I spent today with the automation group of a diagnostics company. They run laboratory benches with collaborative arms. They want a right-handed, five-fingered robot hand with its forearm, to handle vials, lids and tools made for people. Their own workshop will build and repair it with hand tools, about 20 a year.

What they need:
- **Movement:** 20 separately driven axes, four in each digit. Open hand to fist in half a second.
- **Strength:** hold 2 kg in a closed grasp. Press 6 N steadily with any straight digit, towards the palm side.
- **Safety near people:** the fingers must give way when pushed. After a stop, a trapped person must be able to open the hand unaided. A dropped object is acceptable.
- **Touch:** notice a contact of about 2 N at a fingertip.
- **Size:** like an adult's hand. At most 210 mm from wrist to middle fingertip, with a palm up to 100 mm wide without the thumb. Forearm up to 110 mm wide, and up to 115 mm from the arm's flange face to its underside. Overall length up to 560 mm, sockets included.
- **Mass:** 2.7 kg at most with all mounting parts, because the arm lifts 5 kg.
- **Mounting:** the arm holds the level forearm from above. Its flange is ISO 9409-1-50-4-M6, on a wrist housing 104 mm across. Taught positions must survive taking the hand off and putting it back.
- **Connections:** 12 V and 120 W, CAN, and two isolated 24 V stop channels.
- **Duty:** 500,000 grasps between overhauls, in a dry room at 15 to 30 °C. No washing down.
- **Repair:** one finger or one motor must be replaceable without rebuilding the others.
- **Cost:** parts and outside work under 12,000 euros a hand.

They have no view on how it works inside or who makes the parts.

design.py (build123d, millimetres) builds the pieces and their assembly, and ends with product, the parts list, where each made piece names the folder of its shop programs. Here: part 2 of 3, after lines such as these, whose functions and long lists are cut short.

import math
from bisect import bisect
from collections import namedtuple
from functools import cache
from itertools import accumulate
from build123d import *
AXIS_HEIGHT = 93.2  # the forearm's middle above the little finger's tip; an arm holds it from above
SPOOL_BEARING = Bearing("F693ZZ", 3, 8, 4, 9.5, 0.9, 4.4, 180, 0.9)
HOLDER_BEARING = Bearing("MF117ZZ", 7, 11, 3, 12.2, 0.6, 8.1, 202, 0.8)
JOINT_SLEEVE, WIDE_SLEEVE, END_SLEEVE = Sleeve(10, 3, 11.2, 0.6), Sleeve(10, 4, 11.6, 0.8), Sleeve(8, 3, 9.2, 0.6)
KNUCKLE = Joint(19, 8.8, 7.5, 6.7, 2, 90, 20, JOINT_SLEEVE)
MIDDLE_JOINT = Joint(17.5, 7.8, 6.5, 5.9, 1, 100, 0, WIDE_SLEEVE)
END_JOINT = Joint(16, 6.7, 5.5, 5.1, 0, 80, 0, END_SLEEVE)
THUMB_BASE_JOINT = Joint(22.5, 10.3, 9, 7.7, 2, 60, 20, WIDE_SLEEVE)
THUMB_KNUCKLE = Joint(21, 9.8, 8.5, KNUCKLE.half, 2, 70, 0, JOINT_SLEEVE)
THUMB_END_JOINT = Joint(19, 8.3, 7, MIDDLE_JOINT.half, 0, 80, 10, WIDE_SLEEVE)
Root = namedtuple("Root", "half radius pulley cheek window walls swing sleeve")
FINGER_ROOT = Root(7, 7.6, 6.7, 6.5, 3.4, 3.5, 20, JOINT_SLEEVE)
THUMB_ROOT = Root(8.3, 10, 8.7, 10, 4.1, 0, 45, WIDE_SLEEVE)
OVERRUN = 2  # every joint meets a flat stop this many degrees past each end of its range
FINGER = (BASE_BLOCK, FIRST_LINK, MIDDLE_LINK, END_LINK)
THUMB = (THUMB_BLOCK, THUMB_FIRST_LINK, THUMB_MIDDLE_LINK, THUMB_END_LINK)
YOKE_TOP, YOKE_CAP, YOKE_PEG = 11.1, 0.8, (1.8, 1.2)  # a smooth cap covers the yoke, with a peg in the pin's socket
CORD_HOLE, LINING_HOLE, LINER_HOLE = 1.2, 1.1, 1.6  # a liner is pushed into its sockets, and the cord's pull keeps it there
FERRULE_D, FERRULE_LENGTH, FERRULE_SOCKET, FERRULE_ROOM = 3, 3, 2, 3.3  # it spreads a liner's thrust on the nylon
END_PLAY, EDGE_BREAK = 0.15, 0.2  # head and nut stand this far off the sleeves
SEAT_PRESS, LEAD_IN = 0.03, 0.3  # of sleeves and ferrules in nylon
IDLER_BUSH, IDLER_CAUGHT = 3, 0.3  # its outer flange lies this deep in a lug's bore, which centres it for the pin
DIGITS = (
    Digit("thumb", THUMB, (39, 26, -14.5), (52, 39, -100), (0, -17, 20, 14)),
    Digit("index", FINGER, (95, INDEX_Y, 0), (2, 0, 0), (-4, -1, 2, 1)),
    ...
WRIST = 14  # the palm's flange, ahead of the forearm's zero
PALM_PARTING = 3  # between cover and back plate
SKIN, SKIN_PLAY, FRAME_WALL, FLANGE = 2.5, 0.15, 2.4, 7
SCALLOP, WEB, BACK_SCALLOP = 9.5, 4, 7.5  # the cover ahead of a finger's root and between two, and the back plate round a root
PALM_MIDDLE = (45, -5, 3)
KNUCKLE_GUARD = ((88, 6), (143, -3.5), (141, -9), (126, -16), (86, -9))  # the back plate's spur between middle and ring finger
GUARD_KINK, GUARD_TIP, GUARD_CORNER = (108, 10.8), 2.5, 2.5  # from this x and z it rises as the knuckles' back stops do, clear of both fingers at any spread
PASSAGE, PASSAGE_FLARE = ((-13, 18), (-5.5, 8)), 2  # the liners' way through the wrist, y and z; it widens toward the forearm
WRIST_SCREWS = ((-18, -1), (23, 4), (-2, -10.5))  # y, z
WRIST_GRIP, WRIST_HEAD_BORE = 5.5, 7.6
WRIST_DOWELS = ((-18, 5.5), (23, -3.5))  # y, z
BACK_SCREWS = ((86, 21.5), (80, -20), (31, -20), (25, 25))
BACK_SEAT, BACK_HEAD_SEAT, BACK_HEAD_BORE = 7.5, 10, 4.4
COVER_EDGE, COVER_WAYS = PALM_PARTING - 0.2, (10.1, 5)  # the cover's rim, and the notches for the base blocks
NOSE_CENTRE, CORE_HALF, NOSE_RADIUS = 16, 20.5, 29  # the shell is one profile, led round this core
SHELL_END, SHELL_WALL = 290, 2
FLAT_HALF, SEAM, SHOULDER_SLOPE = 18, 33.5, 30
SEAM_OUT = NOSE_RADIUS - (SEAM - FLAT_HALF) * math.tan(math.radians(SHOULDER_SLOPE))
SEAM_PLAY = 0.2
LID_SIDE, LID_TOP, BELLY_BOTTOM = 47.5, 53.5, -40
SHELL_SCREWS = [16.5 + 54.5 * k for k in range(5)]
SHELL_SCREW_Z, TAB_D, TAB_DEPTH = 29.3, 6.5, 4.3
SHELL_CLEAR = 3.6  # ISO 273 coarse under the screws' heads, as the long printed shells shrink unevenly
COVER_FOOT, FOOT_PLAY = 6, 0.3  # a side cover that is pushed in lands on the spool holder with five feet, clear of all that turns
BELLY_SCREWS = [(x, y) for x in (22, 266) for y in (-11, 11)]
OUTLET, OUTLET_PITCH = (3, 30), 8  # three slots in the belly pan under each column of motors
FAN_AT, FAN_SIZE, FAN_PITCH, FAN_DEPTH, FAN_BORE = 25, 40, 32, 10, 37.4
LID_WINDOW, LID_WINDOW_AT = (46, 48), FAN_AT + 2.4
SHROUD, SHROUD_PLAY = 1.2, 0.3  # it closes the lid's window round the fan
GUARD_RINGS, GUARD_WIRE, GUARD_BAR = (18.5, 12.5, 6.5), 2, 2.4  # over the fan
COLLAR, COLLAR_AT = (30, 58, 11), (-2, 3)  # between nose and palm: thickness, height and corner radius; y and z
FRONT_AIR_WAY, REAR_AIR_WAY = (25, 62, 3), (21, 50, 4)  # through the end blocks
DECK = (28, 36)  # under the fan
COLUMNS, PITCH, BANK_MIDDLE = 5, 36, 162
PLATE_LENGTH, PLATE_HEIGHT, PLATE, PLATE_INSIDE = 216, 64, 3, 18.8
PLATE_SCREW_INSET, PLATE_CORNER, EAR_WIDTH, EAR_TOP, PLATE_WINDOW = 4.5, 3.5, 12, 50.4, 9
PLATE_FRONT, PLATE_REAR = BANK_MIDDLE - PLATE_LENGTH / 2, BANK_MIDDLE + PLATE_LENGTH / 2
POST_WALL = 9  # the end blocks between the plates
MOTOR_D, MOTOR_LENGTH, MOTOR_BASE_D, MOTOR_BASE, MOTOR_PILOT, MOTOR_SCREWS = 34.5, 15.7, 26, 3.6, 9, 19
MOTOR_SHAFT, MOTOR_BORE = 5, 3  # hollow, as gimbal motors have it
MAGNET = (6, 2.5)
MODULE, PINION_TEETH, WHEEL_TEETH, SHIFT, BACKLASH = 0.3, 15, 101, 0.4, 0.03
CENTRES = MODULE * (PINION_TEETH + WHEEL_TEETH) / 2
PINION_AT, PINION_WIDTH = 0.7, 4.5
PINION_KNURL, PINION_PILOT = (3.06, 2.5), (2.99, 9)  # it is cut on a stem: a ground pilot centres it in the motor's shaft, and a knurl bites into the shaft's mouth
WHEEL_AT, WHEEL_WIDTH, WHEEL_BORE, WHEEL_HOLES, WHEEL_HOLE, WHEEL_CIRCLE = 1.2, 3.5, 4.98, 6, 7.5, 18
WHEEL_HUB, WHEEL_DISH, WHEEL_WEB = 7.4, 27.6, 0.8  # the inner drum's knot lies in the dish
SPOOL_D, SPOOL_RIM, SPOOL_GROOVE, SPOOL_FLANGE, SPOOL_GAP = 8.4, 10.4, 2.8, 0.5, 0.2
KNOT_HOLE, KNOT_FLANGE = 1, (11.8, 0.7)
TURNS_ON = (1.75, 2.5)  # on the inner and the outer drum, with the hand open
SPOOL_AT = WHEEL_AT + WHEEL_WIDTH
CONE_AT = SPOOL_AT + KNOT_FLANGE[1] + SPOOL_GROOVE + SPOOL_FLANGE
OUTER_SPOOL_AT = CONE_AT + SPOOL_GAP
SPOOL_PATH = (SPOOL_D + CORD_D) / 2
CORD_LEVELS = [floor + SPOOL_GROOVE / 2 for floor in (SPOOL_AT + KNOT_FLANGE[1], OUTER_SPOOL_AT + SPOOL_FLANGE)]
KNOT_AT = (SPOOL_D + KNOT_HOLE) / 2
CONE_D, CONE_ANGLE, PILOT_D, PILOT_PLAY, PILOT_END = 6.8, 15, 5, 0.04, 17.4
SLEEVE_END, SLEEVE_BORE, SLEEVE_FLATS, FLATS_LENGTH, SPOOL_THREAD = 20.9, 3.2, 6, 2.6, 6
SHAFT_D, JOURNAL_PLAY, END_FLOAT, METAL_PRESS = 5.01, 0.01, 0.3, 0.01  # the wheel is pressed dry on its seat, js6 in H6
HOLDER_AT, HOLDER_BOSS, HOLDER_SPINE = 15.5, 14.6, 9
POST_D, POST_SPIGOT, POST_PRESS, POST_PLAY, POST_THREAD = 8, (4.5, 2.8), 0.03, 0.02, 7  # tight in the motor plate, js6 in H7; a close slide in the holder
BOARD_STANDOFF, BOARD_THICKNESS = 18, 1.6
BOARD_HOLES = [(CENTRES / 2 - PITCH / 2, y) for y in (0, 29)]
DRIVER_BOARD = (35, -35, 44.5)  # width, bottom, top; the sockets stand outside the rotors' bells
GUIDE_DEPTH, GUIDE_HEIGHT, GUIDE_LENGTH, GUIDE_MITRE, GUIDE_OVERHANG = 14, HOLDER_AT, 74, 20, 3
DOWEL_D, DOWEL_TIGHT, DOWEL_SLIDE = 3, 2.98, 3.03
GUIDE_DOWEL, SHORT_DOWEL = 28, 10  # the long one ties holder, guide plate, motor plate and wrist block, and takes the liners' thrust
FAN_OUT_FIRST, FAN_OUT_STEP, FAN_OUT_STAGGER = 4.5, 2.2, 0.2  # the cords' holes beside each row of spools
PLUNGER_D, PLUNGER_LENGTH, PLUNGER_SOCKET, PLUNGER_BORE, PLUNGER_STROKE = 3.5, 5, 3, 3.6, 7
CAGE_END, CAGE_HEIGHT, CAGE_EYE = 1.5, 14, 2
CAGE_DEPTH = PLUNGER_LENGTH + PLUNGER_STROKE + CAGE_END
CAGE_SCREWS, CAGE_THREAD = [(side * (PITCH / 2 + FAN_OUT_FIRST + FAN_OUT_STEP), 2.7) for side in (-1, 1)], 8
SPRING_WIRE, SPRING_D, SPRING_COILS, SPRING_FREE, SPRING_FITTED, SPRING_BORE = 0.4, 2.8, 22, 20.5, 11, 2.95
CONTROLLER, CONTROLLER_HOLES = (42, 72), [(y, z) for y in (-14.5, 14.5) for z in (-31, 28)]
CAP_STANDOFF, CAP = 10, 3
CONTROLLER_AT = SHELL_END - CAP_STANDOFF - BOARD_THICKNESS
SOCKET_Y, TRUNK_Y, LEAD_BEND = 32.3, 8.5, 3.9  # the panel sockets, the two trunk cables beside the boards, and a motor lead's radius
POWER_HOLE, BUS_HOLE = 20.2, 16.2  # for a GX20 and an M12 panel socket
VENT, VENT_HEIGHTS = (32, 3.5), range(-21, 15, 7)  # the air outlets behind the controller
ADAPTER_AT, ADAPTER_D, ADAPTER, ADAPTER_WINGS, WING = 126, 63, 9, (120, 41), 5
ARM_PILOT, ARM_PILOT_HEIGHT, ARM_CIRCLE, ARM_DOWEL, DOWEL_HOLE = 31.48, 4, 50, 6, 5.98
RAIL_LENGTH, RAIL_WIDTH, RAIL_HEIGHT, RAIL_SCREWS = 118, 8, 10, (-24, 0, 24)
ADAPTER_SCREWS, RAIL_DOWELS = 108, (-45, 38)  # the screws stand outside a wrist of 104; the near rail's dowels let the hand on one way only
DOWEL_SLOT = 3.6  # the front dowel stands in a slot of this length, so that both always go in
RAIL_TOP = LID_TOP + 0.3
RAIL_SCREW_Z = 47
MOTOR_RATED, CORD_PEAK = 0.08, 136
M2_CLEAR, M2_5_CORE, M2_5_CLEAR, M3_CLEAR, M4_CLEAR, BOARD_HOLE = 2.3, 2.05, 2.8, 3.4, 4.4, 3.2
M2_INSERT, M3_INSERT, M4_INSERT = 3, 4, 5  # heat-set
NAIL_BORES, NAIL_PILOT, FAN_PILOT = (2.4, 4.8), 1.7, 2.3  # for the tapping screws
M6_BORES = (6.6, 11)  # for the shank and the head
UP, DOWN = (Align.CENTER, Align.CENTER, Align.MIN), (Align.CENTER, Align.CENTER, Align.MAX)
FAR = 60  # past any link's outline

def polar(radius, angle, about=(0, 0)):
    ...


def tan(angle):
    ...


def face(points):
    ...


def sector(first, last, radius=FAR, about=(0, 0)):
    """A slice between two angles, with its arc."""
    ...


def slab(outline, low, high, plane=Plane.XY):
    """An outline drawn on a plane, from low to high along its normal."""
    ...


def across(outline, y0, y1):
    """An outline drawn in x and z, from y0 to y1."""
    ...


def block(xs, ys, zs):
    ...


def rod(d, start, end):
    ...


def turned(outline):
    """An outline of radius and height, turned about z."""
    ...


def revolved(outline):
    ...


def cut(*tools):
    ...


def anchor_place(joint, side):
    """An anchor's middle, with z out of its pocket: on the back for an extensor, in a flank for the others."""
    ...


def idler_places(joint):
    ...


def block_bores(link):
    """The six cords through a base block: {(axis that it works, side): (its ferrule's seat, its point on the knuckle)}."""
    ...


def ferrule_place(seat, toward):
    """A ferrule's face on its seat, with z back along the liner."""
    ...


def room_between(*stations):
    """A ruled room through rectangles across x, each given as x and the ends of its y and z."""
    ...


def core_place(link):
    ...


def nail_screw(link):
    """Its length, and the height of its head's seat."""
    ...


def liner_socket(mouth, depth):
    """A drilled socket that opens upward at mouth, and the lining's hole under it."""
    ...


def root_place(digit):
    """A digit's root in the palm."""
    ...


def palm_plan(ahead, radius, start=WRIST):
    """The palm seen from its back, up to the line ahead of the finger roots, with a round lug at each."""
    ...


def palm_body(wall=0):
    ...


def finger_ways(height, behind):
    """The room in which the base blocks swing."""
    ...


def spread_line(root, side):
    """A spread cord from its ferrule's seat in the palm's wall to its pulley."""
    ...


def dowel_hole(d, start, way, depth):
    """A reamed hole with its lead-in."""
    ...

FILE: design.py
def knuckle_guard():
    (kink, under), first, last = GUARD_KINK, min(KNUCKLE_GUARD)[0], max(KNUCKLE_GUARD)[0]
    tip = under + (last - kink) * tan(KNUCKLE.back + OVERRUN)
    with BuildPart() as part:
        with BuildSketch():
            add(face(KNUCKLE_GUARD))
            fillet(vertices(), GUARD_CORNER)
        extrude(amount=FAR)
        add(across(face([(first, under), (kink, under), (last, tip), (last, tip + GUARD_TIP), (first, under + 1)]), -FAR, FAR), mode=Mode.INTERSECT)
    return part.part


def make_back_plate():
    with BuildPart() as part:
        add(palm_body())
        add(slab(palm_plan(0, BACK_SCALLOP, WRIST + 0.2), PALM_PARTING + 0.2, FAR), mode=Mode.INTERSECT)
        cut(palm_body(SKIN))
        cut(*finger_ways(*COVER_WAYS))
        add(knuckle_guard())
        for x, y in BACK_SCREWS:
            add(rod(7, (x, y, BACK_SEAT), (x, y, FAR)) & palm_body(SKIN / 2))
            cut(rod(M2_CLEAR, (x, y, 0), (x, y, FAR)), rod(BACK_HEAD_BORE, (x, y, BACK_HEAD_SEAT), (x, y, FAR)))
    return part.part


# ---- Forearm shell

def wall_profile(corners, radii):
    """A wall of the shell, drawn inward from its outer line (distance from the core, height), which runs anticlockwise."""
    with BuildSketch() as profile:
        with BuildLine():
            outer = FilletPolyline(*corners, radius=radii)
            ways = [(Vector(b) - Vector(a)).normalized() for a, b in zip(corners, corners[1:])]
            normals = [Vector(-way.Y, way.X) for way in ways]
            inward = [normals[0], *((a + b) / (1 + a.dot(b)) for a, b in zip(normals, normals[1:])), normals[-1]]
            for end in (0, -1):  # a wall ends level at a seam
                if corners[end][0]:
                    inward[end] = Vector(1 / normals[end].X, 0)
            inner = FilletPolyline(*[Vector(c) + way * SHELL_WALL for c, way in zip(corners, inward)], radius=[r - SHELL_WALL for r in radii])
            Line(outer @ 0, inner @ 0)
            Line(outer @ 1, inner @ 1)
        make_face()
    return profile.face()


def belly_profile():
    """It ends in a land, a little inside the side cover."""
    return wall_profile(*BELLY_LINE) & face([(-1, -FAR), (SEAM_OUT - 1.8, -FAR), (SEAM_OUT - 1.8, 0), (-1, 0)])


COVER_LINE = ([(SEAM_OUT, -SEAM), (NOSE_RADIUS, -FLAT_HALF), (NOSE_RADIUS, FLAT_HALF), (SEAM_OUT, SEAM)], [14, 14])
LID_LINE = ([(SEAM_OUT, SEAM + SEAM_PLAY), (SEAM_OUT + 0.5, LID_SIDE), (5, LID_TOP), (0, LID_TOP)], [4, 20])
BELLY_LINE = ([(0, BELLY_BOTTOM), (7, BELLY_BOTTOM), (SEAM_OUT, -SEAM - SEAM_PLAY)], [12])
SIDE = Plane((NOSE_CENTRE, -CORE_HALF, 0), (0, -1, 0), (-1, 0, 0))  # where the near side's profile is drawn
FRONT = Plane((NOSE_CENTRE, -CORE_HALF, 0), (-1, 0, 0), (0, 1, 0))


def near_side(profile):
    """A profile led along the near side and round the nose's corner."""
    return [slab(profile, NOSE_CENTRE - SHELL_END, 0, SIDE), Solid.revolve(FRONT * profile, 90, Axis((NOSE_CENTRE, -CORE_HALF, 0), (0, 0, 1)))]


def shell_screw_places():
    """On the shoulders' outer faces, with z pointing out."""
    y = CORE_HALF + NOSE_RADIUS - (SHELL_SCREW_Z - FLAT_HALF) * tan(SHOULDER_SLOPE)
    return {(near, up): [Plane((x, near * y, up * SHELL_SCREW_Z), (1, 0, 0), (0, *polar(1, up * SHOULDER_SLOPE if near > 0 else 180 - up * SHOULDER_SLOPE))).location for x in SHELL_SCREWS] for near in (-1, 1) for up in (-1, 1)}


def tray(profile, up):
    """Lid or belly pan: the profile round the nose, a flat middle, and the tabs that the side covers are screwed to."""
    level, edge, seam = LID_TOP if up > 0 else BELLY_BOTTOM, CORE_HALF + SEAM_OUT, SEAM + SEAM_PLAY
    with BuildPart() as part:
        add(near_side(profile))
        add(slab(profile, 0, CORE_HALF, FRONT))
        add(block((NOSE_CENTRE, SHELL_END), (-CORE_HALF, 0), (level, level - up * SHELL_WALL)))
        for place in shell_screw_places()[-1, up]:
            outer, inner, back = ((place * Pos(0, up * along, -depth)).position for along, depth in ((0, SHELL_WALL - 0.5), (0, SHELL_WALL + TAB_DEPTH), (8.5, SHELL_WALL + TAB_DEPTH)))
            root = [(SHELL_WALL / 2 - edge, seam + 8), (SHELL_WALL - 0.2 - edge, seam + 0.3)] if up > 0 else [(6 - edge, -seam - 1.5), (2.2 - edge, -seam - 0.3)]
            tab = face([(outer.Y, outer.Z), (inner.Y, inner.Z), (back.Y, back.Z), *root])
            add(slab(tab, outer.X - TAB_D / 2, outer.X + TAB_D / 2, Plane.YZ))
            add(place * slab(sector(0, -180 * up, TAB_D / 2), -SHELL_WALL - TAB_DEPTH, 0.5 - SHELL_WALL))
            cut(place * rod(M3_INSERT, (0, 0, 0), (0, 0, -SHELL_WALL - TAB_DEPTH - 1)))
        cut(*near_side(wall_profile(*COVER_LINE)))
        mirror(about=Plane.XZ)
    return part.part


def make_side_cover():
    with BuildPart() as part:
        add(near_side(wall_profile(*COVER_LINE)))
        cut(block((-FAR, NOSE_CENTRE), (-CORE_HALF - SEAM_PLAY, 0), (-FAR, FAR)))
        sole = PLATE_INSIDE + HOLDER_AT + 2 * PLATE + FOOT_PLAY
        with BuildSketch(Plane.XZ.offset(sole)):
            with Locations(*[(BANK_MIDDLE + x, 0) for x in COLUMN_X]):
                Circle(COVER_FOOT / 2)
        extrude(amount=CORE_HALF + NOSE_RADIUS - SHELL_WALL / 2 - sole)
        cut(*[place * rod(SHELL_CLEAR, (0, 0, 1), (0, 0, -5)) for up in (-1, 1) for place in shell_screw_places()[-1, up]])
    return part.part


def fan_screw_places():
    return [(FAN_AT + dx * FAN_PITCH / 2, dy * FAN_PITCH / 2) for dx in (-1, 1) for dy in (-1, 1)]


def make_lid():
    fan_top = DECK[1] + FAN_DEPTH
    grille, floor = fan_top + 1, fan_top - 1
    with BuildPart() as shroud:  # a sunk tray that hugs the fan, so that no air turns back to the inlet
        with BuildSketch(Plane.XY.offset(floor - SHROUD)):
            with Locations((LID_WINDOW_AT, 0)):
                RectangleRounded(LID_WINDOW[0] + 2 * SHROUD, LID_WINDOW[1] + 2 * SHROUD, 3 + SHROUD)
            with Locations((FAN_AT, 0)):
                RectangleRounded(FAN_SIZE + 2 * SHROUD_PLAY, FAN_SIZE + 2 * SHROUD_PLAY, 3.5, mode=Mode.SUBTRACT)
        extrude(amount=LID_TOP - SHELL_WALL / 2 - floor + SHROUD)
        over = face([(FAR / 3, SEAM + 9), (FAR / 3, FAR), (4, FAR), (4, LID_TOP - SHELL_WALL / 2), (LID_LINE[0][1][0] - 2, LID_SIDE - 1)])
        cut(*[shape for piece in (*near_side(over), slab(over, 0, CORE_HALF, FRONT)) for shape in (piece, piece.mirror(Plane.XZ))])
    with BuildPart() as part:
        add(tray(wall_profile(*LID_LINE), 1))
        add(shroud.part)
        with BuildSketch(Plane.XY.offset(floor)):
            with Locations((LID_WINDOW_AT, 0)):
                RectangleRounded(*LID_WINDOW, 3)
        extrude(amount=FAR, mode=Mode.SUBTRACT)
        with BuildSketch(Plane.XY.offset(grille)):  # the fan's guard lies sunk in the window
            with Locations((FAN_AT, 0)):
                for radius in GUARD_RINGS:
                    Circle(radius)
                    Circle(radius - GUARD_WIRE, mode=Mode.SUBTRACT)
                Rectangle(GUARD_BAR, LID_WINDOW[1] + SHROUD)
            with Locations((LID_WINDOW_AT, 0)):
                Rectangle(LID_WINDOW[0] + SHROUD, GUARD_BAR)
        extrude(amount=GUARD_WIRE)
        with Locations(*[(ADAPTER_AT, side * RAIL_Y, LID_TOP) for side in (-1, 1)]):
            Box(RAIL_LENGTH + 0.8, RAIL_WIDTH + 0.8, 8, mode=Mode.SUBTRACT)
    return part.part


def make_belly_pan():
    with BuildPart() as part:
        add(tray(belly_profile(), -1))
        cut(*[rod(M3_CLEAR, (x, y, -FAR), (x, y, 0)) for x, y in BELLY_SCREWS])
        with BuildSketch(Plane.XY.offset(BELLY_BOTTOM)):  # the air has to pass the motors to get here
            with Locations(*[(BANK_MIDDLE + x, 0) for x in COLUMN_X]):
                with GridLocations(OUTLET_PITCH, 0, 3, 1):
                    SlotOverall(*OUTLET[::-1], rotation=90)
        extrude(amount=SHELL_WALL, mode=Mode.SUBTRACT)
    return part.part


def make_end_cap():
    with BuildPart() as part:
        with BuildSketch(Plane.YZ.offset(SHELL_END)):
            with BuildLine():
                corners = [BELLY_LINE[0][1], *COVER_LINE[0], *LID_LINE[0][1:3]]
                FilletPolyline((0, BELLY_BOTTOM), *[(CORE_HALF + u, z) for u, z in corners], (0, LID_TOP), radius=[*BELLY_LINE[1], 1, *COVER_LINE[1], 1, *LID_LINE[1]])
                mirror(about=Plane.YZ)
            make_face()
            with Locations(*CONTROLLER_HOLES):
                Circle(M3_CLEAR / 2, mode=Mode.SUBTRACT)
            with Locations((-SOCKET_Y, 0)):
                Circle(POWER_HOLE / 2, mode=Mode.SUBTRACT)
            with Locations((SOCKET_Y, 0)):
                Circle(BUS_HOLE / 2, mode=Mode.SUBTRACT)
            with Locations(*[(0, z) for z in VENT_HEIGHTS]):
                SlotOverall(*VENT, mode=Mode.SUBTRACT)
        extrude(amount=CAP)
        chamfer(part.faces().sort_by(Axis.X)[-1].outer_wire().edges(), 0.6)
    return part.part


# ---- Forearm frame

KEEL = BELLY_BOTTOM + SHELL_WALL


def end_block_holes(x, dowel):
    """Inserts for the plates' screws and for the belly pan's, and in line the holes of both plates' dowels."""
    inserts = [rod(M3_INSERT, (x, -FAR, z), (x, FAR, z)) for z in (-PITCH / 2, PITCH / 2)] + [rod(M3_INSERT, (at, y, KEEL), (at, y, KEEL + 7)) for at, y in BELLY_SCREWS]
    return inserts + [dowel_hole(dowel, (x, side * PLATE_INSIDE, 0), (0, -side, 0), PLATE_INSIDE / 2) for side in (-1, 1)]


def make_wrist_block():
    top, rear = PLATE_HEIGHT / 2, PLATE_FRONT + POST_WALL
    with BuildPart() as part:
        with BuildSketch(Plane.XZ):  # its front is the middle of the nose
            with BuildLine():
                nose = FilletPolyline(*[(NOSE_CENTRE - u, z) for u, z in COVER_LINE[0]], radius=COVER_LINE[1])
                Polyline(nose @ 1, (0, SEAM), (0, DECK[1]), (rear, DECK[1]), (rear, KEEL), (15, KEEL), (5, -SEAM), nose @ 0)
            make_face()
        extrude(amount=CORE_HALF, both=True)
        cut(*[block((PLATE_FRONT - 0.5, rear), (side * PLATE_INSIDE, side * FAR), (-FAR, FAR)) for side in (-1, 1)])  # the motor plates' seats
        with BuildSketch(Plane.YZ.offset(-WRIST)):  # the collar that the palm is bolted to
            with Locations(COLLAR_AT):
                RectangleRounded(*COLLAR)
        extrude(amount=WRIST - 1)
        with BuildSketch(Plane.XY.offset(DECK[0])):  # the fan's deck
            with Locations((FAN_AT + 2, 0)):
                RectangleRounded(FAN_SIZE + 6, 2 * (PLATE_INSIDE + PLATE) - 0.6, 4)
        extrude(amount=DECK[1] - DECK[0])
        with BuildSketch(Plane.XZ):  # the liners come in from both sides
            Polygon((-5.5, -20), (1, -29), (18, -31.5), (PLATE_FRONT, -31.5), (PLATE_FRONT, DECK[0]), (2, DECK[0]), (-5.5, 27.5), align=None)
        extrude(amount=FAR, both=True, mode=Mode.SUBTRACT)
        with BuildSketch(Plane.YZ.offset(PLATE_FRONT - 1)):  # way for the air and for the wrist screws' key
            with Locations((0, 2)):
                RectangleRounded(*FRONT_AIR_WAY)
        extrude(amount=POST_WALL + 2, mode=Mode.SUBTRACT)
        cut(rod(FAN_BORE - 1, (FAN_AT, 0, DECK[0] - 1), (FAN_AT, 0, FAR)))
        cut(*[rod(FAN_PILOT, (x, y, DECK[0] - 1), (x, y, FAR)) for x, y in fan_screw_places()])
        (z0, z1), (y0, y1) = PASSAGE
        cut(room_between(*[(x, (y0 - more, y1 + 2 * more), (z0 - more / 2, z1 + more / 2)) for x, more in ((-WRIST, 0), (-5, PASSAGE_FLARE))]))
        for z, y in WRIST_SCREWS:
            cut(rod(M4_CLEAR, (-FAR, y, z), (0, y, z)), rod(WRIST_HEAD_BORE, (WRIST_GRIP - WRIST, y, z), (rear + 1, y, z)))
        cut(*[dowel_hole(DOWEL_SLIDE, (-WRIST, y, z), (1, 0, 0), WRIST) for z, y in WRIST_DOWELS])
        cut(*end_block_holes(PLATE_FRONT + PLATE_SCREW_INSET, DOWEL_SLIDE))
    return part.part


def make_rear_block():
    front = PLATE_REAR - POST_WALL
    with BuildPart() as part:
        with BuildSketch(Plane.YZ.offset(front)):
            with Locations((0, (KEEL + PLATE_HEIGHT / 2) / 2)):
                RectangleRounded(2 * PLATE_INSIDE, PLATE_HEIGHT / 2 - KEEL, 1)
            RectangleRounded(*REAR_AIR_WAY, mode=Mode.SUBTRACT)
        extrude(amount=POST_WALL)
        add([rod(7.5, (PLATE_REAR - 1, y, z), (CONTROLLER_AT, y, z)) for y, z in CONTROLLER_HOLES])
        cut(*[rod(M3_INSERT, (CONTROLLER_AT - 5, y, z), (CONTROLLER_AT, y, z)) for y, z in CONTROLLER_HOLES])
        cut(*end_block_holes(PLATE_REAR - PLATE_SCREW_INSET, DOWEL_TIGHT))
    return part.part


COLUMN_X = [PITCH * (k - (COLUMNS - 1) / 2) for k in range(COLUMNS)]
MOTORS = [(x + CENTRES / 2, y) for x in COLUMN_X for y in (PITCH / 2, -PITCH / 2)]
SPOOLS = [(x - CENTRES, y) for x, y in MOTORS]
POSTS = [(x + CENTRES / 2, 0) for x in COLUMN_X[::2]]
BOARD_POSTS = [(x + dx, y) for x in COLUMN_X for dx, y in BOARD_HOLES]
GUIDE_DOWELS = {side: (side * (PLATE_LENGTH / 2 - PLATE_SCREW_INSET), 0) for side in (-1, 1)}  # at the front of the near and of the far bank
PLATE_SCREWS = [(x, y) for x, _ in GUIDE_DOWELS.values() for y in (PITCH / 2, -PITCH / 2)]
EAR_HOLES = sorted({(side * (ADAPTER_AT + dx - BANK_MIDDLE), RAIL_SCREW_Z) for side in (-1, 1) for dx in RAIL_SCREWS})
PLATE_WINDOWS = [(x + CENTRES / 2 + side * PITCH / 4, 0) for x in COLUMN_X for side in (-1, 1)] + [(SPOOLS[0][0] - PITCH / 3, PITCH / 3 * k) for k in range(-2, 3)]  # they save weight


def make_motor_plate():
    with BuildPart() as part:
        with BuildSketch():
            Rectangle(PLATE_LENGTH, PLATE_HEIGHT)
            with Locations(*[(x, 0) for x, _ in EAR_HOLES]):
                Rectangle(EAR_WIDTH, EAR_TOP, align=(Align.CENTER, Align.MIN))
            fillet(vertices(), PLATE_CORNER)
            with Locations(*MOTORS):
                Circle(MOTOR_PILOT / 2, mode=Mode.SUBTRACT)
                with GridLocations(0, MOTOR_SCREWS, 1, 2):
                    Circle(M2_5_CLEAR / 2, mode=Mode.SUBTRACT)
            for places, d in ((SPOOLS, SPOOL_BEARING.outside - METAL_PRESS), (POSTS, POST_SPIGOT[0]), (BOARD_POSTS, 3), (PLATE_SCREWS + EAR_HOLES, M3_CLEAR),
                              (GUIDE_DOWELS.values(), DOWEL_SLIDE), (PLATE_WINDOWS, PLATE_WINDOW)):
                with Locations(*places):
                    Circle(d / 2, mode=Mode.SUBTRACT)
        extrude(amount=-PLATE)
    return part.part


def guide_screws(side):
    return [place for place in PLATE_SCREWS if place[0] == GUIDE_DOWELS[side][0]]


def spool_holder(side):
    """It carries the spools' outer bearings. Three posts and the guide plate's dowel hold it in line with the motor plate."""
    arms, front = [x for x, _ in SPOOLS[::2]], GUIDE_DOWELS[side][0]
    first, last = min(*arms, front), max(front, POSTS[-1][0])
    with BuildPart() as part:
        with BuildSketch():
            with Locations(((first + last) / 2, 0)):
                SlotCenterToCenter(last - first, HOLDER_SPINE)
            with Locations(*[(x, 0) for x in arms]):
                SlotCenterToCenter(PITCH, HOLDER_BOSS, rotation=90)
            with Locations((front, 0)):
                SlotCenterToCenter(PITCH, HOLDER_SPINE + 1, rotation=90)
            fillet([v for v in vertices() if abs(v.Y) < PITCH / 4 and min(abs(v.X - x) for x in (*arms, front)) < HOLDER_BOSS / 2 + 0.01], PLATE_CORNER)
            for places, d in ((SPOOLS, HOLDER_BEARING.outside - METAL_PRESS), (POSTS, POST_SPIGOT[0]), (guide_screws(side), M3_CLEAR), ([GUIDE_DOWELS[side]], DOWEL_SLIDE)):
                with Locations(*places):
                    Circle(d / 2, mode=Mode.SUBTRACT)
        extrude(amount=PLATE)
    return part.part


def make_spool_holder():
    return spool_holder(-1)


def make_far_spool_holder():
    return spool_holder(1)


def post_outline():
    """Radius and height, from the spigot in the motor plate to the one in the holder."""
    (d, length), r = POST_SPIGOT, POST_D / 2
    tight, slide = (d + POST_PRESS) / 2, (d - POST_PLAY) / 2
    return [(tight - LEAD_IN, -length), (tight, LEAD_IN - length), (tight, 0), (r, 0), (r, HOLDER_AT), (slide, HOLDER_AT), (slide, HOLDER_AT + length - LEAD_IN), (slide - LEAD_IN, HOLDER_AT + length)]


def tapped_m3(top, depth):
    """A blind thread down from top, with the drill's run-out under it."""
    floor = top - depth - 1
    return turned([(0, top), (1.5, top), (1.5, top - depth), (1.25, top - depth), (1.25, floor), (0, floor - 1.25 / tan(70))])


def make_holder_post():
    with BuildPart() as part:
        add(revolved(post_outline()))
        cut(tapped_m3(HOLDER_AT + POST_SPIGOT[1], POST_THREAD))
    return part.part


def cord_edge(column, row, level):
    """The side of its row on which a cord runs. A spool's two cords leave on opposite sides, and change sides from column to column."""
    return row * (-1) ** (level + column)


def guide_hole(column, row, level):
    """Height and level of a cord's hole in a guide plate."""
    return row * PITCH / 2 + cord_edge(column, row, level) * (FAN_OUT_FIRST + FAN_OUT_STEP * column), CORD_LEVELS[level] + FAN_OUT_STAGGER * (2 * level - 1)


GUIDE_HOLES = [guide_hole(column, row, level) for column in range(COLUMNS) for row in (1, -1) for level in (0, 1)]
GUIDE_SCREW_AT = GUIDE_OVERHANG + PLATE_SCREW_INSET


def make_guide_plate():
    """x runs with the cords from the liners' side, y is up, and z stands on the motor plate."""
    with BuildPart() as part:
        with BuildSketch(Plane.YZ):
            Trapezoid(GUIDE_LENGTH, GUIDE_HEIGHT, 90 - GUIDE_MITRE, align=(Align.CENTER, Align.MIN))
        extrude(amount=GUIDE_DEPTH)
        r, bore = SPRING_BORE / 2, LINING_HOLE / 2
        socket = Rot(0, 90, 0) * turned([(0, 0), (r, 0), (r, SPRING_FITTED), (bore, SPRING_FITTED + (r - bore) / tan(59)), (bore, GUIDE_DEPTH), (0, GUIDE_DEPTH)])
        cut(*[Pos(0, y, z) * socket for y, z in GUIDE_HOLES])
        cut(*[rod(M3_CLEAR, (GUIDE_SCREW_AT, y, 0), (GUIDE_SCREW_AT, y, FAR)) for y in (-PITCH / 2, PITCH / 2)])
        cut(rod(DOWEL_TIGHT, (GUIDE_SCREW_AT, 0, 0), (GUIDE_SCREW_AT, 0, FAR)))
        cut(*[rod(d, (0, y, z), (depth, y, z)) for y, z in CAGE_SCREWS for d, depth in ((2.5, CAGE_THREAD), (M2_5_CORE, GUIDE_DEPTH))])  # M2.5
    return part.part


def make_plunger_cage():
    """It lies ahead of the guide plate. Each plunger slides in a bore whose end only the liner passes."""
    r, eye, end = PLUNGER_BORE / 2, CAGE_EYE / 2, PLUNGER_LENGTH + PLUNGER_STROKE
    with BuildPart() as part:
        with BuildSketch(Plane.YZ):
            Trapezoid(GUIDE_LENGTH, CAGE_HEIGHT, 90 - GUIDE_MITRE, align=(Align.CENTER, Align.MIN))
            with Locations(*CAGE_SCREWS):
                Circle(M2_5_CLEAR / 2, mode=Mode.SUBTRACT)
        extrude(amount=-CAGE_DEPTH)
        bore = Rot(0, -90, 0) * turned([(0, 0), (r, 0), (r, end), (eye, end + (r - eye) / tan(59)), (eye, CAGE_DEPTH - LEAD_IN), (eye + LEAD_IN, CAGE_DEPTH), (0, CAGE_DEPTH)])
        cut(*[Pos(0, y, z) * bore for y, z in GUIDE_HOLES])
    return part.part


def make_liner_plunger():
    with BuildPart() as part:
        Cylinder(PLUNGER_D / 2, PLUNGER_LENGTH, align=UP)
        cut(liner_socket(PLUNGER_LENGTH, PLUNGER_SOCKET))
    return part.part


def make_liner_spring():
    return make_ring(SPRING_D - 2 * SPRING_WIRE, SPRING_D, SPRING_FITTED)


def make_mount_rail():
    """Both rails are alike; only the near one takes dowels."""
    with BuildPart() as part:
        Box(RAIL_LENGTH, RAIL_WIDTH, RAIL_HEIGHT, align=DOWN)
        with GridLocations(ADAPTER_SCREWS, 0, 2, 1):
            Hole(4 / 2)  # M4
        with Locations(*[(x, 0) for x in RAIL_DOWELS]):
            Hole(DOWEL_TIGHT / 2)
        cut(*[rod(3, (x, -FAR, RAIL_SCREW_Z - RAIL_TOP), (x, FAR, RAIL_SCREW_Z - RAIL_TOP)) for x in RAIL_SCREWS])  # M3
    return part.part


RAIL_Y = PLATE_INSIDE - RAIL_WIDTH / 2
ADAPTER_HOLES = [(sx * ADAPTER_SCREWS / 2, sy * RAIL_Y) for sx in (-1, 1) for sy in (-1, 1)]
ADAPTER_DOWELS = [(x, -RAIL_Y) for x in RAIL_DOWELS]
ARM_HOLES = [polar(ARM_CIRCLE / 2, 45 + 90 * k) for k in range(4)]
ARM_SEAT, ADAPTER_BORE, PILOT_LEAD = 4.4, 24, 0.5  # the bore only saves weight
ADAPTER_CORNER, ADAPTER_BLEND = 6, 8
WING_WINDOW, WING_WINDOWS = 20, [(side * 44, 2) for side in (-1, 1)]


def make_arm_adapter():
    """It goes on the arm first; the hand is then hung under it on two dowels."""
    with BuildPart() as part:
        with BuildSketch():
            RectangleRounded(*ADAPTER_WINGS, ADAPTER_CORNER)
            Circle(ADAPTER_D / 2)
            fillet([v for v in vertices() if abs(math.hypot(v.X, v.Y) - ADAPTER_D / 2) < 0.01 and v.Y], ADAPTER_BLEND)
        extrude(amount=WING)
        Cylinder(ADAPTER_D / 2, ADAPTER, align=UP)
        Cylinder(ARM_PILOT / 2, ADAPTER + ARM_PILOT_HEIGHT, align=UP)
        chamfer(part.edges().sort_by(Axis.Z)[-1], PILOT_LEAD)
        for places, d in (([(0, 0)], ADAPTER_BORE), (WING_WINDOWS, WING_WINDOW), (ADAPTER_HOLES, M4_CLEAR), (ADAPTER_DOWELS[1:], DOWEL_SLIDE), ([(ARM_CIRCLE / 2, 0)], DOWEL_HOLE)):
            with Locations(*places):
                Hole(d / 2)
        with BuildSketch():
            with Locations(ADAPTER_DOWELS[0]):
                SlotOverall(DOWEL_SLOT, DOWEL_SLIDE)
        extrude(amount=WING, mode=Mode.SUBTRACT)
        with Locations(*[Pos(x, y) * Rot(180, 0, 0) for x, y in ARM_HOLES]):
            CounterBoreHole(M6_BORES[0] / 2, M6_BORES[1] / 2, ARM_SEAT)
    return part.part

def make_driver_board():
    width, bottom, top = DRIVER_BOARD
    with BuildPart() as part:
        with BuildSketch():
            with Locations((0, (top + bottom) / 2)):
                Rectangle(width, top - bottom)
            with Locations(*BOARD_HOLES):
                Circle(BOARD_HOLE / 2, mode=Mode.SUBTRACT)
        extrude(amount=BOARD_THICKNESS)
    return part.part


def make_controller_board():
    with BuildPart() as part:
        with BuildSketch():
            Rectangle(*CONTROLLER)
            with Locations(*CONTROLLER_HOLES):
                Circle(BOARD_HOLE / 2, mode=Mode.SUBTRACT)
        extrude(amount=BOARD_THICKNESS)
    return part.part


# ---- One drive

def gear_outline(teeth, shift):
    """Involute teeth of 20 degrees, with a tooth on +x."""
    pitch, pressure = MODULE * teeth / 2, math.radians(20)
    base, root, tip = pitch * math.cos(pressure), pitch + MODULE * (shift - 1.25), pitch + MODULE * (shift + 1)
    involute = lambda radius: math.tan(a := math.acos(min(base / radius, 1))) - a
    thick = MODULE * (math.pi / 2 + 2 * shift * math.tan(pressure)) - BACKLASH
    half = lambda radius: math.degrees(thick / (2 * pitch) + involute(pitch) - involute(radius))
    radii, edges = (root, pitch + MODULE * shift, tip), []
    for k in range(teeth):
        middle = 360 * k / teeth
        rise, fall = ([polar(r, middle + side * half(r)) for r in radii] for side in (-1, 1))
        edges += [Edge.make_three_point_arc(*rise), Edge.make_line(rise[2], fall[2]), Edge.make_three_point_arc(*fall[::-1]), Edge.make_line(fall[0], polar(root, middle + 360 / teeth - half(root)))]
    return Face(Wire(edges))


def stem_outline():
    """Radius and height, from the pilot's end over the knurl to the teeth, which begin at 0."""
    (pilot, length), (knurl, knurled) = PINION_PILOT, PINION_KNURL
    return [(pilot / 2 - LEAD_IN, -length), (pilot / 2, LEAD_IN - length), (pilot / 2, -knurled), (knurl / 2, -knurled), (knurl / 2, 0)]


def make_pinion():
    with BuildPart() as part:
        extrude(gear_outline(PINION_TEETH, SHIFT), PINION_WIDTH)
        add(revolved(stem_outline()))
    return part.part


def make_spool_wheel():
    with BuildPart() as part:
        extrude(gear_outline(WHEEL_TEETH, -SHIFT), WHEEL_WIDTH)
        with BuildSketch(Plane.XY.offset(WHEEL_WEB)):
            Circle(WHEEL_DISH / 2)
            Circle(WHEEL_HUB / 2, mode=Mode.SUBTRACT)
        extrude(amount=WHEEL_WIDTH, mode=Mode.SUBTRACT)
        Hole(WHEEL_BORE / 2)
        with PolarLocations(WHEEL_CIRCLE / 2, WHEEL_HOLES):
            Hole(WHEEL_HOLE / 2)
    return part.part


def drum(level):
    """Radius and height of the inner (0) or outer (1) drum between its flanges; the knots' flanges face away from each other."""
    low, high = (CORD_LEVELS[level] + side * SPOOL_GROOVE / 2 for side in (-1, 1))
    (foot_d, foot), (top_d, top) = (KNOT_FLANGE, (SPOOL_RIM, SPOOL_FLANGE))[::-1 if level else 1]
    return [(foot_d / 2, low - foot), (foot_d / 2, low), (SPOOL_D / 2, low), (SPOOL_D / 2, high), (top_d / 2, high), (top_d / 2, high + top)]


def on_cone(d):
    """Radius and height of the shaft's cone at a diameter."""
    return d / 2, CONE_AT + (CONE_D - d) / 2 / tan(CONE_ANGLE)


def shaft_outline():
    """Radius and height, from the journal in the motor plate over the wheel's seat and the inner drum to the cone and its pilot."""
    shoulder, end = SPOOL_BEARING.lip + END_FLOAT / 2, SPOOL_BEARING.lip - SPOOL_BEARING.width
    journal, pilot = (SPOOL_BEARING.bore - JOURNAL_PLAY) / 2, PILOT_D - PILOT_PLAY
    return [(journal - LEAD_IN, end), (journal, end + LEAD_IN), (journal, shoulder), (SPOOL_BEARING.ring / 2 - 0.1, shoulder), (SHAFT_D / 2, shoulder + LEAD_IN), (SHAFT_D / 2, SPOOL_AT), *drum(0),
            on_cone(CONE_D), on_cone(pilot), (pilot / 2, PILOT_END - 0.2), (pilot / 2 - 0.2, PILOT_END)]


def make_spool_shaft():
    with BuildPart() as part:
        add(revolved(shaft_outline()))
        cut(tapped_m3(PILOT_END, SPOOL_THREAD))
        cut(rod(KNOT_HOLE, (KNOT_AT, 0, CORD_LEVELS[0]), (KNOT_AT, 0, 0)))
    return part.part


def outer_spool_outline():
    """Radius and height, from the drum over the knot's room to the sleeve that runs in the holder's bearing."""
    hub, shoulder, sleeve = HOLDER_BEARING.ring / 2 - 0.1, HOLDER_AT - HOLDER_BEARING.lip - END_FLOAT / 2, (HOLDER_BEARING.bore - JOURNAL_PLAY) / 2
    outline = drum(1)
    return [*outline, (hub, outline[-1][1]), (hub, shoulder), (sleeve, shoulder), (sleeve, SLEEVE_END - 0.15), (sleeve - 0.15, SLEEVE_END)]


def outer_spool_bore():
    """Radius and height, from the cone's mouth to the screw's hole."""
    mouth, floor = CONE_D / 2 - SPOOL_GAP * tan(CONE_ANGLE), PILOT_END + 0.3
    return [(mouth, OUTER_SPOOL_AT), on_cone(PILOT_D), (PILOT_D / 2, floor), (SLEEVE_BORE / 2, floor + (PILOT_D - SLEEVE_BORE) / 2 / tan(70))]


def make_outer_spool():
    with BuildPart() as part:
        add(revolved(outer_spool_outline()))
        cut(turned([(0, OUTER_SPOOL_AT), *outer_spool_bore(), (SLEEVE_BORE / 2, FAR), (0, FAR)]))
        with BuildSketch(Plane.XY.offset(SLEEVE_END)):
            Circle(SPOOL_D / 2)
            RegularPolygon(SLEEVE_FLATS / 2, 6, major_radius=False, mode=Mode.SUBTRACT)
        extrude(amount=-FLATS_LENGTH, mode=Mode.SUBTRACT)
        cut(rod(KNOT_HOLE, (KNOT_AT, 0, CORD_LEVELS[1]), (KNOT_AT, 0, FAR)))
    return part.part


# ---- Bought parts

def make_motor_stator():
    """Base, bearing tube and windings; the mounting face is at z = 0 and the motor hangs under it."""
    bore = MOTOR_SHAFT / 2 + 0.05
    with BuildPart() as part:
        add(turned([(bore, 1.5), (MOTOR_PILOT / 2 - 0.32, 1.5), (MOTOR_PILOT / 2 - 0.02, 1.2), (MOTOR_PILOT / 2 - 0.02, 0), (MOTOR_BASE_D / 2, 0), (MOTOR_BASE_D / 2, -MOTOR_BASE), (5, -MOTOR_BASE),
                    (5, -4.6), (14, -4.6), (14, -12.4), (4.5, -12.4), (4.5, -11.4), (bore, -11.4)]))
        with GridLocations(0, MOTOR_SCREWS, 1, 2):
            Cylinder(2.5 / 2, MOTOR_BASE, align=DOWN, mode=Mode.SUBTRACT)
    return part.part


def make_motor_rotor():
    end, shaft, bore = PLATE + PINION_AT, MOTOR_SHAFT / 2, MOTOR_BORE / 2
    with BuildPart() as part:
        add(turned([(bore, end), (shaft - 0.3, end), (shaft, end - 0.3), (shaft, 1.9), (3.2, 1.9), (3.2, 1.55), (shaft, 1.55), (shaft, -11.45), (4, -11.45), (4, -13.4), (14.3, -13.4), (14.3, -4), (MOTOR_D / 2, -4),
                    (MOTOR_D / 2, 0.6 - MOTOR_LENGTH), (MOTOR_D / 2 - 0.6, -MOTOR_LENGTH), (bore, -MOTOR_LENGTH)]))
        with Locations((0, 0, -MOTOR_LENGTH)):
            Cylinder(MAGNET[0] / 2 + 0.03, MAGNET[1], align=UP, mode=Mode.SUBTRACT)
    return part.part


def make_magnet():
    with BuildPart() as part:
        Cylinder(MAGNET[0] / 2, MAGNET[1], align=UP)
        chamfer(part.edges().filter_by(GeomType.CIRCLE), 0.15)
    return part.part


def make_ring(bore, outside, height, flange=None):
    """A bearing's ring or a bush, standing on z = 0; a flange lies at its top."""
    with BuildPart() as part:
        Cylinder(outside / 2, height, align=UP)
        if flange:
            with Locations((0, 0, height)):
                Cylinder(flange[0] / 2, flange[1], align=DOWN)
        Hole(bore / 2)
    return part.part


def ball_row(bearing, play=0):
    r, z = bearing.ring / 2, bearing.width / 2
    return turned([(r - 0.1, z - 0.7 - play), (r + 0.6 + play, z), (r - 0.1, z + 0.7 + play)])


def make_outer_ring(bearing):
    with BuildPart() as part:
        add(make_ring(bearing.ring + 0.05, bearing.outside, bearing.width, (bearing.flange, bearing.lip)))
        cut(ball_row(bearing, 0.03))
    return part.part


def make_inner_ring(bearing):
    with BuildPart() as part:
        add(make_ring(bearing.bore, bearing.ring, bearing.width))
        add(ball_row(bearing))
    return part.part


def make_insert(d, length):
    with BuildPart() as part:
        Cylinder((d + 1) / 2, length, align=DOWN)
        Hole(d / 2)
    return part.part


def make_pin(d, length):
    with BuildPart() as part:
        Cylinder(d / 2, length, align=UP)
        chamfer(part.edges().filter_by(GeomType.CIRCLE), d / 10)
    return part.part


def make_screw(d, length, head_d, head, key, dome=False, point=False):
    r, rim, lead = d / 2, head_d / 2, 0.8 * d if point else 0.12 * d
    crown = [(rim, 0.15 * head), (0.91 * rim, 0.4 * head), (0.7 * rim, 0.75 * head), (0.45 * rim, head)] if dome else [(rim, 0.9 * head), (0.9 * rim, head)]
    with BuildPart() as part:
        add(turned([(0, -length), (0.1 * d if point else r - lead, -length), (r, lead - length), (r, 0), (rim, 0), *crown, (0, head)]))
        with BuildSketch(Plane.XY.offset(head)):
            if key:
                RegularPolygon(key / 2, 6, major_radius=False)
            else:
                Rectangle(d, d / 4)
                Rectangle(d / 4, d)
        extrude(amount=-0.55 * head, mode=Mode.SUBTRACT)
    return part.part


def make_nut(d, flats, height):
    with BuildPart() as part:
        with BuildSketch():
            RegularPolygon(flats / 2, 6, major_radius=False, rotation=30)
            Circle(d / 2, mode=Mode.SUBTRACT)
        extrude(amount=height)
    return part.part


def make_standoff(length, stud):
    """M3, male and female, 5.5 across flats; the stud hangs under z = 0."""
    with BuildPart() as part:
        with BuildSketch():
            RegularPolygon(5.5 / 2, 6, major_radius=False)
        extrude(amount=length)
        Cylinder(3 / 2, stud, align=DOWN)
        with Locations((0, 0, length)):
            Cylinder(3 / 2, 6, align=DOWN, mode=Mode.SUBTRACT)
    return part.part


def make_fan_frame():
    with BuildPart() as part:
        with BuildSketch():
            RectangleRounded(FAN_SIZE, FAN_SIZE, 3.4)
            Circle(FAN_BORE / 2, mode=Mode.SUBTRACT)
            with GridLocations(FAN_PITCH, FAN_PITCH, 2, 2):
                Circle(3.5 / 2, mode=Mode.SUBTRACT)
        extrude(amount=FAN_DEPTH)
        with BuildSketch():
            Circle(21 / 2)
            with PolarLocations(14.5, 3):
                Rectangle(9.5, 3.8)
        extrude(amount=2)
    return part.part


def make_fan_rotor():
    with BuildPart() as part:
        with Locations((0, 0, 2.4)):
            Cylinder(21 / 2, 7.1, align=UP)
        with PolarLocations(13.8, 7):
            with Locations(Pos(0, 0, 6) * Rot(38, 0, 0)):
                Box(8, 8.6, 0.8)
    return part.part


def make_power_socket():
    """GX20 with two pins; the panel's back lies on z = 0."""
    with BuildPart() as part:
        add(turned([(0, -8.5), (10, -8.5), (10, -2.5), (12, -2.5), (12, 0), (10, 0), (10, 12.6), (9.6, 13), (8.5, 13), (8.5, 1), (0, 1)]))
        with Locations((0, -5.5, -13.5), (0, 5.5, -13.5)):
            Cylinder(2.5 / 2, 24.5, align=UP)
    return part.part


def make_bus_socket():
    """M12, A-coded, eight contacts; the panel's back lies on z = 0."""
    with BuildPart() as part:
        add(turned([(0, -9), (8, -9), (8, -3), (10, -3), (10, 0), (8, 0), (8, 9.6), (7.6, 10), (6, 10), (6, 1), (4.2, 1), (4.2, 9.5), (0, 9.5)]))
        contacts = [(0, 0), *[polar(2.75, 116 + 51.4 * k) for k in range(7)]]
        add([rod(1.2, (x, y, -13), (x, y, -8)) for x, y in contacts])
        cut(*[rod(0.85, (x, y, 1), (x, y, 10)) for x, y in contacts])
    return part.part


# ---- Where each copy stands

ARM = Pos(0, 0, AXIS_HEIGHT)
HAND = ARM * Plane((0, 0, 0), (-1, 0, 0), (0, 1, 0)).location
BANKS = {side: ARM * Plane((BANK_MIDDLE, side * (PLATE_INSIDE + PLATE), 0), (-side, 0, 0), (0, side, 0)).location for side in (-1, 1)}
GUIDES = {side: ARM * Plane((PLATE_FRONT - GUIDE_OVERHANG, side * (PLATE_INSIDE + PLATE), 0), (1, 0, 0), (0, side, 0)).location for side in (-1, 1)}
FLIP = Rot(180, 0, 0)
CORD = "white UHMWPE braid"
AXES = ("spread", "knuckle", "middle joint", "end joint")
THUMB_AXES = ("swing", "base joint", "knuckle", "end joint")
SPEEDS = {FINGER: (800, 700, 450, 450), THUMB: (500, 500, 450, 450)}
STATIONS = ((-1, -1), (-1, 1), (1, 1), (1, -1))  # bank and row of a digit's four drives; each digit has one column
LINER_WAYS = {"thumb": ((13.5, 6, 1),), "index": ((12.5, 12, 5), (47.5, 22, 5.5)), "middle": ((14, 5.5, 4),), "ring": ((15, -3, 3),), "little": ((11, -5.5, 0),)}  # each bundle's corners in the palm
LINER_PITCH = 1.7

BEARING_NAMES = {SPOOL_BEARING: "Spool bearing", HOLDER_BEARING: "Holder bearing"}
SLEEVE_NAMES = {JOINT_SLEEVE: ("Joint sleeve", "Joint bush"), WIDE_SLEEVE: ("Wide sleeve", "Wide bush"), END_SLEEVE: ("End sleeve", "Joint bush")}
PIN_NAMES = {FINGER_ROOT: "Root pin", KNUCKLE: "Knuckle pin", MIDDLE_JOINT: "Middle pin", END_JOINT: "End pin",
             THUMB_ROOT: "Thumb root pin", THUMB_BASE_JOINT: "Thumb base pin", THUMB_KNUCKLE: "Knuckle pin", THUMB_END_JOINT: "Middle pin"}

PLACES, BODIES, JOINS, JOINTS, STOPS, COUPLES, DRIVES, CABLES = {}, {"frame": []}, [], [], [], [], [], []


def copy(piece, place, body="frame"):
    PLACES.setdefault(piece, []).append(place)
    name = f"{piece}-{len(PLACES[piece])}"
    BODIES.setdefault(body, []).append(name)
    return name


def point(place, p=(0, 0, 0)):
    return [round(v, 3) for v in (place * Pos(*p)).position]


def way(place, v=(0, 0, 1)):
    return [round(c, 5) for c in ((place * Pos(*v)).position - place.position).normalized()]


def put(names, place=None, v=(0, 0, 1), travel=30):
    step = {"put": [names] if isinstance(names, str) else list(names)}
    return step | {"from": way(place, v), "travel": travel} if place else step


def insert(d, place, owner):
    name = copy(f"Insert M{d}", place)
    JOINS.append([name, owner, "press"])  # knurled and melted in
    return name


def bearing(kind, flange_face, owner, outer_body, inner_body):
    """The step that presses a bearing in, flange last."""
    place = flange_face * Pos(0, 0, -kind.width)
    rings = [copy(f"{BEARING_NAMES[kind]} outer ring", place, outer_body), copy(f"{BEARING_NAMES[kind]} inner ring", place, inner_body)]
    JOINS.append([rings[0], owner, "press"])
    return put(rings, place, travel=10)


def bushed_sleeve(kind, flange_face, owner, body):
    """The steps that press a bush into its sleeve, and the sleeve into a lug."""
    sleeve, bush = (copy(piece, flange_face * Pos(0, 0, z), body) for piece, z in zip(SLEEVE_NAMES[kind], (0, -kind.width)))
    JOINS.extend([[bush, sleeve, "press"], [sleeve, owner, "press"]])
    return [{"group": sleeve, "steps": [put(sleeve), put(bush, flange_face, travel=8)]}, put(f"@{sleeve}", flange_face, travel=10)]


def pin_seat(joint, place):
    """Where a joint's pin meets its nut, with z toward the pin's head; place is the joint's middle in a link."""
    return place * Rot(0 if isinstance(joint, Root) else 90, 0, 0) * Pos(0, 0, -joint.half - END_PLAY)


def path_through(stations):
    return {"path": [[round(v, 3) for v in b.position - a.position] for a, b in zip(stations, stations[1:])]}


def pin_nut(joint, place, owner, body):
    """The step that brings a nut into a fork and presses it home, with a punch through the other cheek."""
    seat = pin_seat(joint, place)
    nut = copy("Pin nut", seat, body)
    JOINS.append([nut, owner, "press"])
    return put(nut) | path_through([seat, place, place * Pos(20, 0, 0)])


def dowel(piece, place, owner):
    name = copy(piece, place)
    JOINS.append([name, owner, "press"])
    return name


def axis_name(digit, k):
    return f"{digit.name} {(THUMB_AXES if digit.links is THUMB else AXES)[k]}"


def link_body(digit, k):
    return "frame" if k < 0 else f"{digit.name} {('base', 'first link', 'middle link', 'end link')[k]}"


def link_places(digit):
    places = [HAND * root_place(digit) * Rot(0, 0, digit.pose[0])]
    for link, angle in zip(digit.links, digit.pose[1:]):
        places.append(places[-1] * Pos(link.length, 0, 0) * Rot(0, angle, 0))
    return places


def build_digit(digit, palm):
    """A digit's copies and joints; gives the steps that build it and pin it into the palm."""
    thumb = digit.links is THUMB
    title = lambda name: f"Thumb {name}" if thumb else name.capitalize()
    names = ("block" if thumb else "base block", "first link", "middle link", "end link")
    steps, parent = [], palm
    for k, (link, place) in enumerate(zip(digit.links, link_places(digit))):
        joint, body, on = link.root, link_body(digit, k), link_body(digit, k - 1)
        axis = place * Rot(-90, 0, 0) if k else place
        own = copy(title(names[k]), place, body)
        aside = [put(own)]
        entry = pin_seat(joint, place)
        pin = copy(PIN_NAMES[joint], entry, on)
        if link.tip:
            aside.append(pin_nut(link.tip, place * Pos(link.length, 0, 0), own, body))
        if not k:
            for seat in (place * ferrule_place(*bore) for bore in block_bores(link).values()):
                ferrule = copy("Ferrule", seat, body)
                JOINS.append([ferrule, own, "press"])
                aside.append(put(ferrule, seat, travel=22))
        for side in (-1, 1):  # each anchor hangs in its cord's eye
            pocket = place * anchor_place(joint, side)
            aside.append(put(copy("Cord anchor", pocket, body), pocket, travel=10))
        if k in (1, 2):
            pad = copy(title(("first pad", "middle pad")[k - 1]), place, body)
            JOINS.append([pad, own, "snap"])
            aside.append(put(pad, place, (0, 0, -1), 15))
            for y in idler_places(joint):  # each goes in through the sleeves' bore, and turns freely on the pin
                idler, bush = copy("Idler", axis * Pos(0, 0, y), on), copy("Idler bush", axis * Pos(0, 0, y - IDLER_BUSH / 2), on)
                JOINS.append([bush, idler, "press"])
                aside += [{"group": idler, "steps": [put(idler), put(bush, axis, travel=8)]}, put(f"@{idler}", axis, travel=20)]
        for turn in (Location(), FLIP):
            aside += bushed_sleeve(joint.sleeve, axis * turn * Pos(0, 0, joint.half), own, body)
        if k == 3:
            core, pad = copy("Tip core", place * core_place(link), body), copy(title("tip pad"), place, body)
            length, seat = nail_screw(link)
            screw = copy(title("nail screw"), place * Pos(core_place(link).position.X, 0, seat), body)
            JOINS.append([pad, core, "overmould"])  # the two leave the mould as one
            aside += [{"group": core, "steps": [put(core), put(pad, place, (0, 0, -1), 10)]}, put(f"@{core}", place, (0, 0, -1), 20), put(screw, place, travel=20)]
        steps.append({"group": body, "steps": aside})
        steps += [put(f"@{body}", place, (1, 0, 0), 40), put(pin, entry, travel=30)] if k else [put(f"@{body}")]
        if not k:
            root_pin = put(pin, entry, travel=30)
        low, high = (-joint.back, joint.bend) if k else (-joint.swing, joint.swing)
        JOINTS.append({"name": axis_name(digit, k), "type": "hinge", "on": on, "moves": body, "at": point(axis), "axis": way(axis), "range": [low - digit.pose[k], high - digit.pose[k]]})
        STOPS.extend({"joint": axis_name(digit, k), "at": end - digit.pose[k], "between": [own, parent]} for end in (low - OVERRUN, high + OVERRUN))
        if not k and not thumb:  # as in a hand, a finger swings all the way only once its neighbours have made room
            JOINTS[-1]["after"] = {axis_name(other, 0): math.copysign(joint.swing, other.place[1] - digit.place[1]) - other.pose[0] for other in DIGITS[1:] if other is not digit}
        parent = own
    return [{"group": digit.name, "steps": steps}, put(f"@{digit.name}", link_places(digit)[0], (1, 0 if thumb else 0.12, 0), 130), root_pin]


def build_hand():
    palm, cover, back = (copy(name, HAND) for name in ("Palm frame", "Palm cover", "Back plate"))
    JOINS.append([cover, palm, "snap"])
    steps = [put(palm), put([insert(4, HAND * Pos(WRIST, y, z) * Rot(0, -90, 0), palm) for y, z in WRIST_SCREWS], HAND, (-1, 0, 0), 10),
             put([insert(2, HAND * Pos(x, y, BACK_SEAT), palm) for x, y in BACK_SCREWS], HAND, travel=15),
             *[pin_nut(digit.links[0].root, HAND * root_place(digit), palm, "frame") for digit in DIGITS], put(cover, HAND, (0, 0, -1), 40)]
    steps.append(put([dowel("Short dowel", HAND * Pos(WRIST + SHORT_DOWEL / 2 + 1, y, z) * Rot(0, -90, 0), palm) for y, z in WRIST_DOWELS], HAND, (-1, 0, 0), 15))
    for digit in DIGITS:
        for side in (-1, 1):
            seat = HAND * root_place(digit) * ferrule_place(*spread_line(digit.links[0].root, side))
            ferrule = copy("Ferrule", seat)
            JOINS.append([ferrule, palm, "glue"])
            stations = [seat, seat * Pos(0, 0, FERRULE_LENGTH + (0.5 if digit.links is THUMB else 0.2)), HAND * Pos(PALM_MIDDLE), HAND * Pos(PALM_MIDDLE) * Pos(0, 0, 30)]  # in through the back's opening
            steps.append(put(ferrule) | path_through(stations))
    digits = [build_digit(digit, palm) for digit in DIGITS]
    steps += [step for digit in digits[::-1] for step in digit]
    yoke = HAND * root_place(DIGITS[0]) * Pos(0, 0, YOKE_TOP)
    cap = copy("Yoke cap", yoke)
    JOINS.append([cap, palm, "glue"])  # on transfer tape, so that it peels off
    steps.append(put(cap, yoke, travel=10))
    steps += [put(back, HAND), put([copy("Back screw", HAND * Pos(x, y, BACK_HEAD_SEAT)) for x, y in BACK_SCREWS], HAND, travel=15)]
    return {"group": "hand", "steps": steps}


def station(column, k):
    """The bank, the row and the spool's place in the bank, for axis k of the digit in that column from the front."""
    side, row = STATIONS[k]
    return side, row, (COLUMN_X[column if side < 0 else -1 - column] - CENTRES / 2, row * PITCH / 2)


def winding(column, k, level):
    """The way round that a cord is wound on its drum, and the angle of its knot."""
    bank, row, _ = station(column, k)
    edge = cord_edge(column, row, level)
    return -bank * edge, edge * (90 + bank * 360 * TURNS_ON[level])


def build_drive(column, k, plate, holder):
    """Motor, gears and spool of one axis."""
    digit = DIGITS[column]
    name, joint, (side, row, (x, y)) = axis_name(digit, k), digit.links[k].root, station(column, k)
    spool, rotor = f"{name} spool", f"{name} rotor"
    at, motor = BANKS[side] * Pos(x, y), BANKS[side] * Pos(x + CENTRES, y)
    base = motor * Pos(0, 0, -PLATE)
    stator, bell = copy("Motor stator", base), copy("Motor rotor", base, rotor)
    magnet, pinion = copy("Encoder magnet", base * Pos(0, 0, -MOTOR_LENGTH), rotor), copy("Pinion", motor * Pos(0, 0, PINION_AT), rotor)
    knots = [at * Rot(0, 0, winding(column, k, level)[1]) for level in (0, 1)]
    shaft, wheel = copy("Spool shaft", knots[0], spool), copy("Spool wheel", at * Pos(0, 0, WHEEL_AT), spool)
    outer, clamp = copy("Outer spool", knots[1], spool), copy("Spool screw", at * Pos(0, 0, SLEEVE_END), spool)
    JOINS.extend([[magnet, bell, "glue"], [pinion, bell, "press"], [wheel, shaft, "press"]])
    bearings = [bearing(kind, seat * Pos(0, 0, kind.lip), owner, "frame", spool) for kind, seat, owner in ((SPOOL_BEARING, at, plate), (HOLDER_BEARING, at * Pos(0, 0, HOLDER_AT) * FLIP, holder))]
    JOINTS.extend([{"name": spool, "type": "hinge", "on": "frame", "moves": spool, "at": point(at, (0, 0, SPOOL_AT)), "axis": way(at)},
                   {"name": rotor, "type": "hinge", "on": "frame", "moves": rotor, "at": point(base), "axis": way(at)}])
    # The spool of a middle or end joint also takes up the cord that the joints before it wind on their idlers; a couple has one drive
    COUPLES.extend([{"follows": spool, "drive": name, "ratio": side * cord_edge(column, row, 0) * joint.pulley / SPOOL_PATH, "cable": True},
                    {"follows": rotor, "drive": spool, "ratio": -WHEEL_TEETH / PINION_TEETH, "between": [pinion, wheel]}])
    pulls = (MOTOR_RATED * WHEEL_TEETH / PINION_TEETH * efficiency(column, k) * 1000 / SPOOL_PATH, CORD_PEAK)
    rated, peak = (round(pull * joint.pulley / 1000, 2) for pull in pulls)
    DRIVES.append({"joint": name, "by": [stator, bell], "rated": rated, "peak": peak, "speed": SPEEDS[digit.links][k], "brake": False})
    if k > 1:
        DRIVES[-1]["with"] = axis_name(digit, k - 1)  # an end joint's motor turns with both joints before it
    screws = [copy("Motor screw", motor * Pos(0, end * MOTOR_SCREWS / 2)) for end in (-1, 1)]
    steps = [{"group": rotor, "steps": [put([stator, bell]), put(magnet, at, (0, 0, -1), 8), put(pinion, at, travel=12)]}, put(f"@{rotor}", at, (0, 0, -1), 40), put(screws, at, travel=25), bearings[0],
             {"group": spool, "steps": [put(shaft), put(wheel, at, (0, 0, -1), 15), put(outer, at, travel=22)]}, put(f"@{spool}", at, travel=25)]
    return steps, bearings[1], clamp
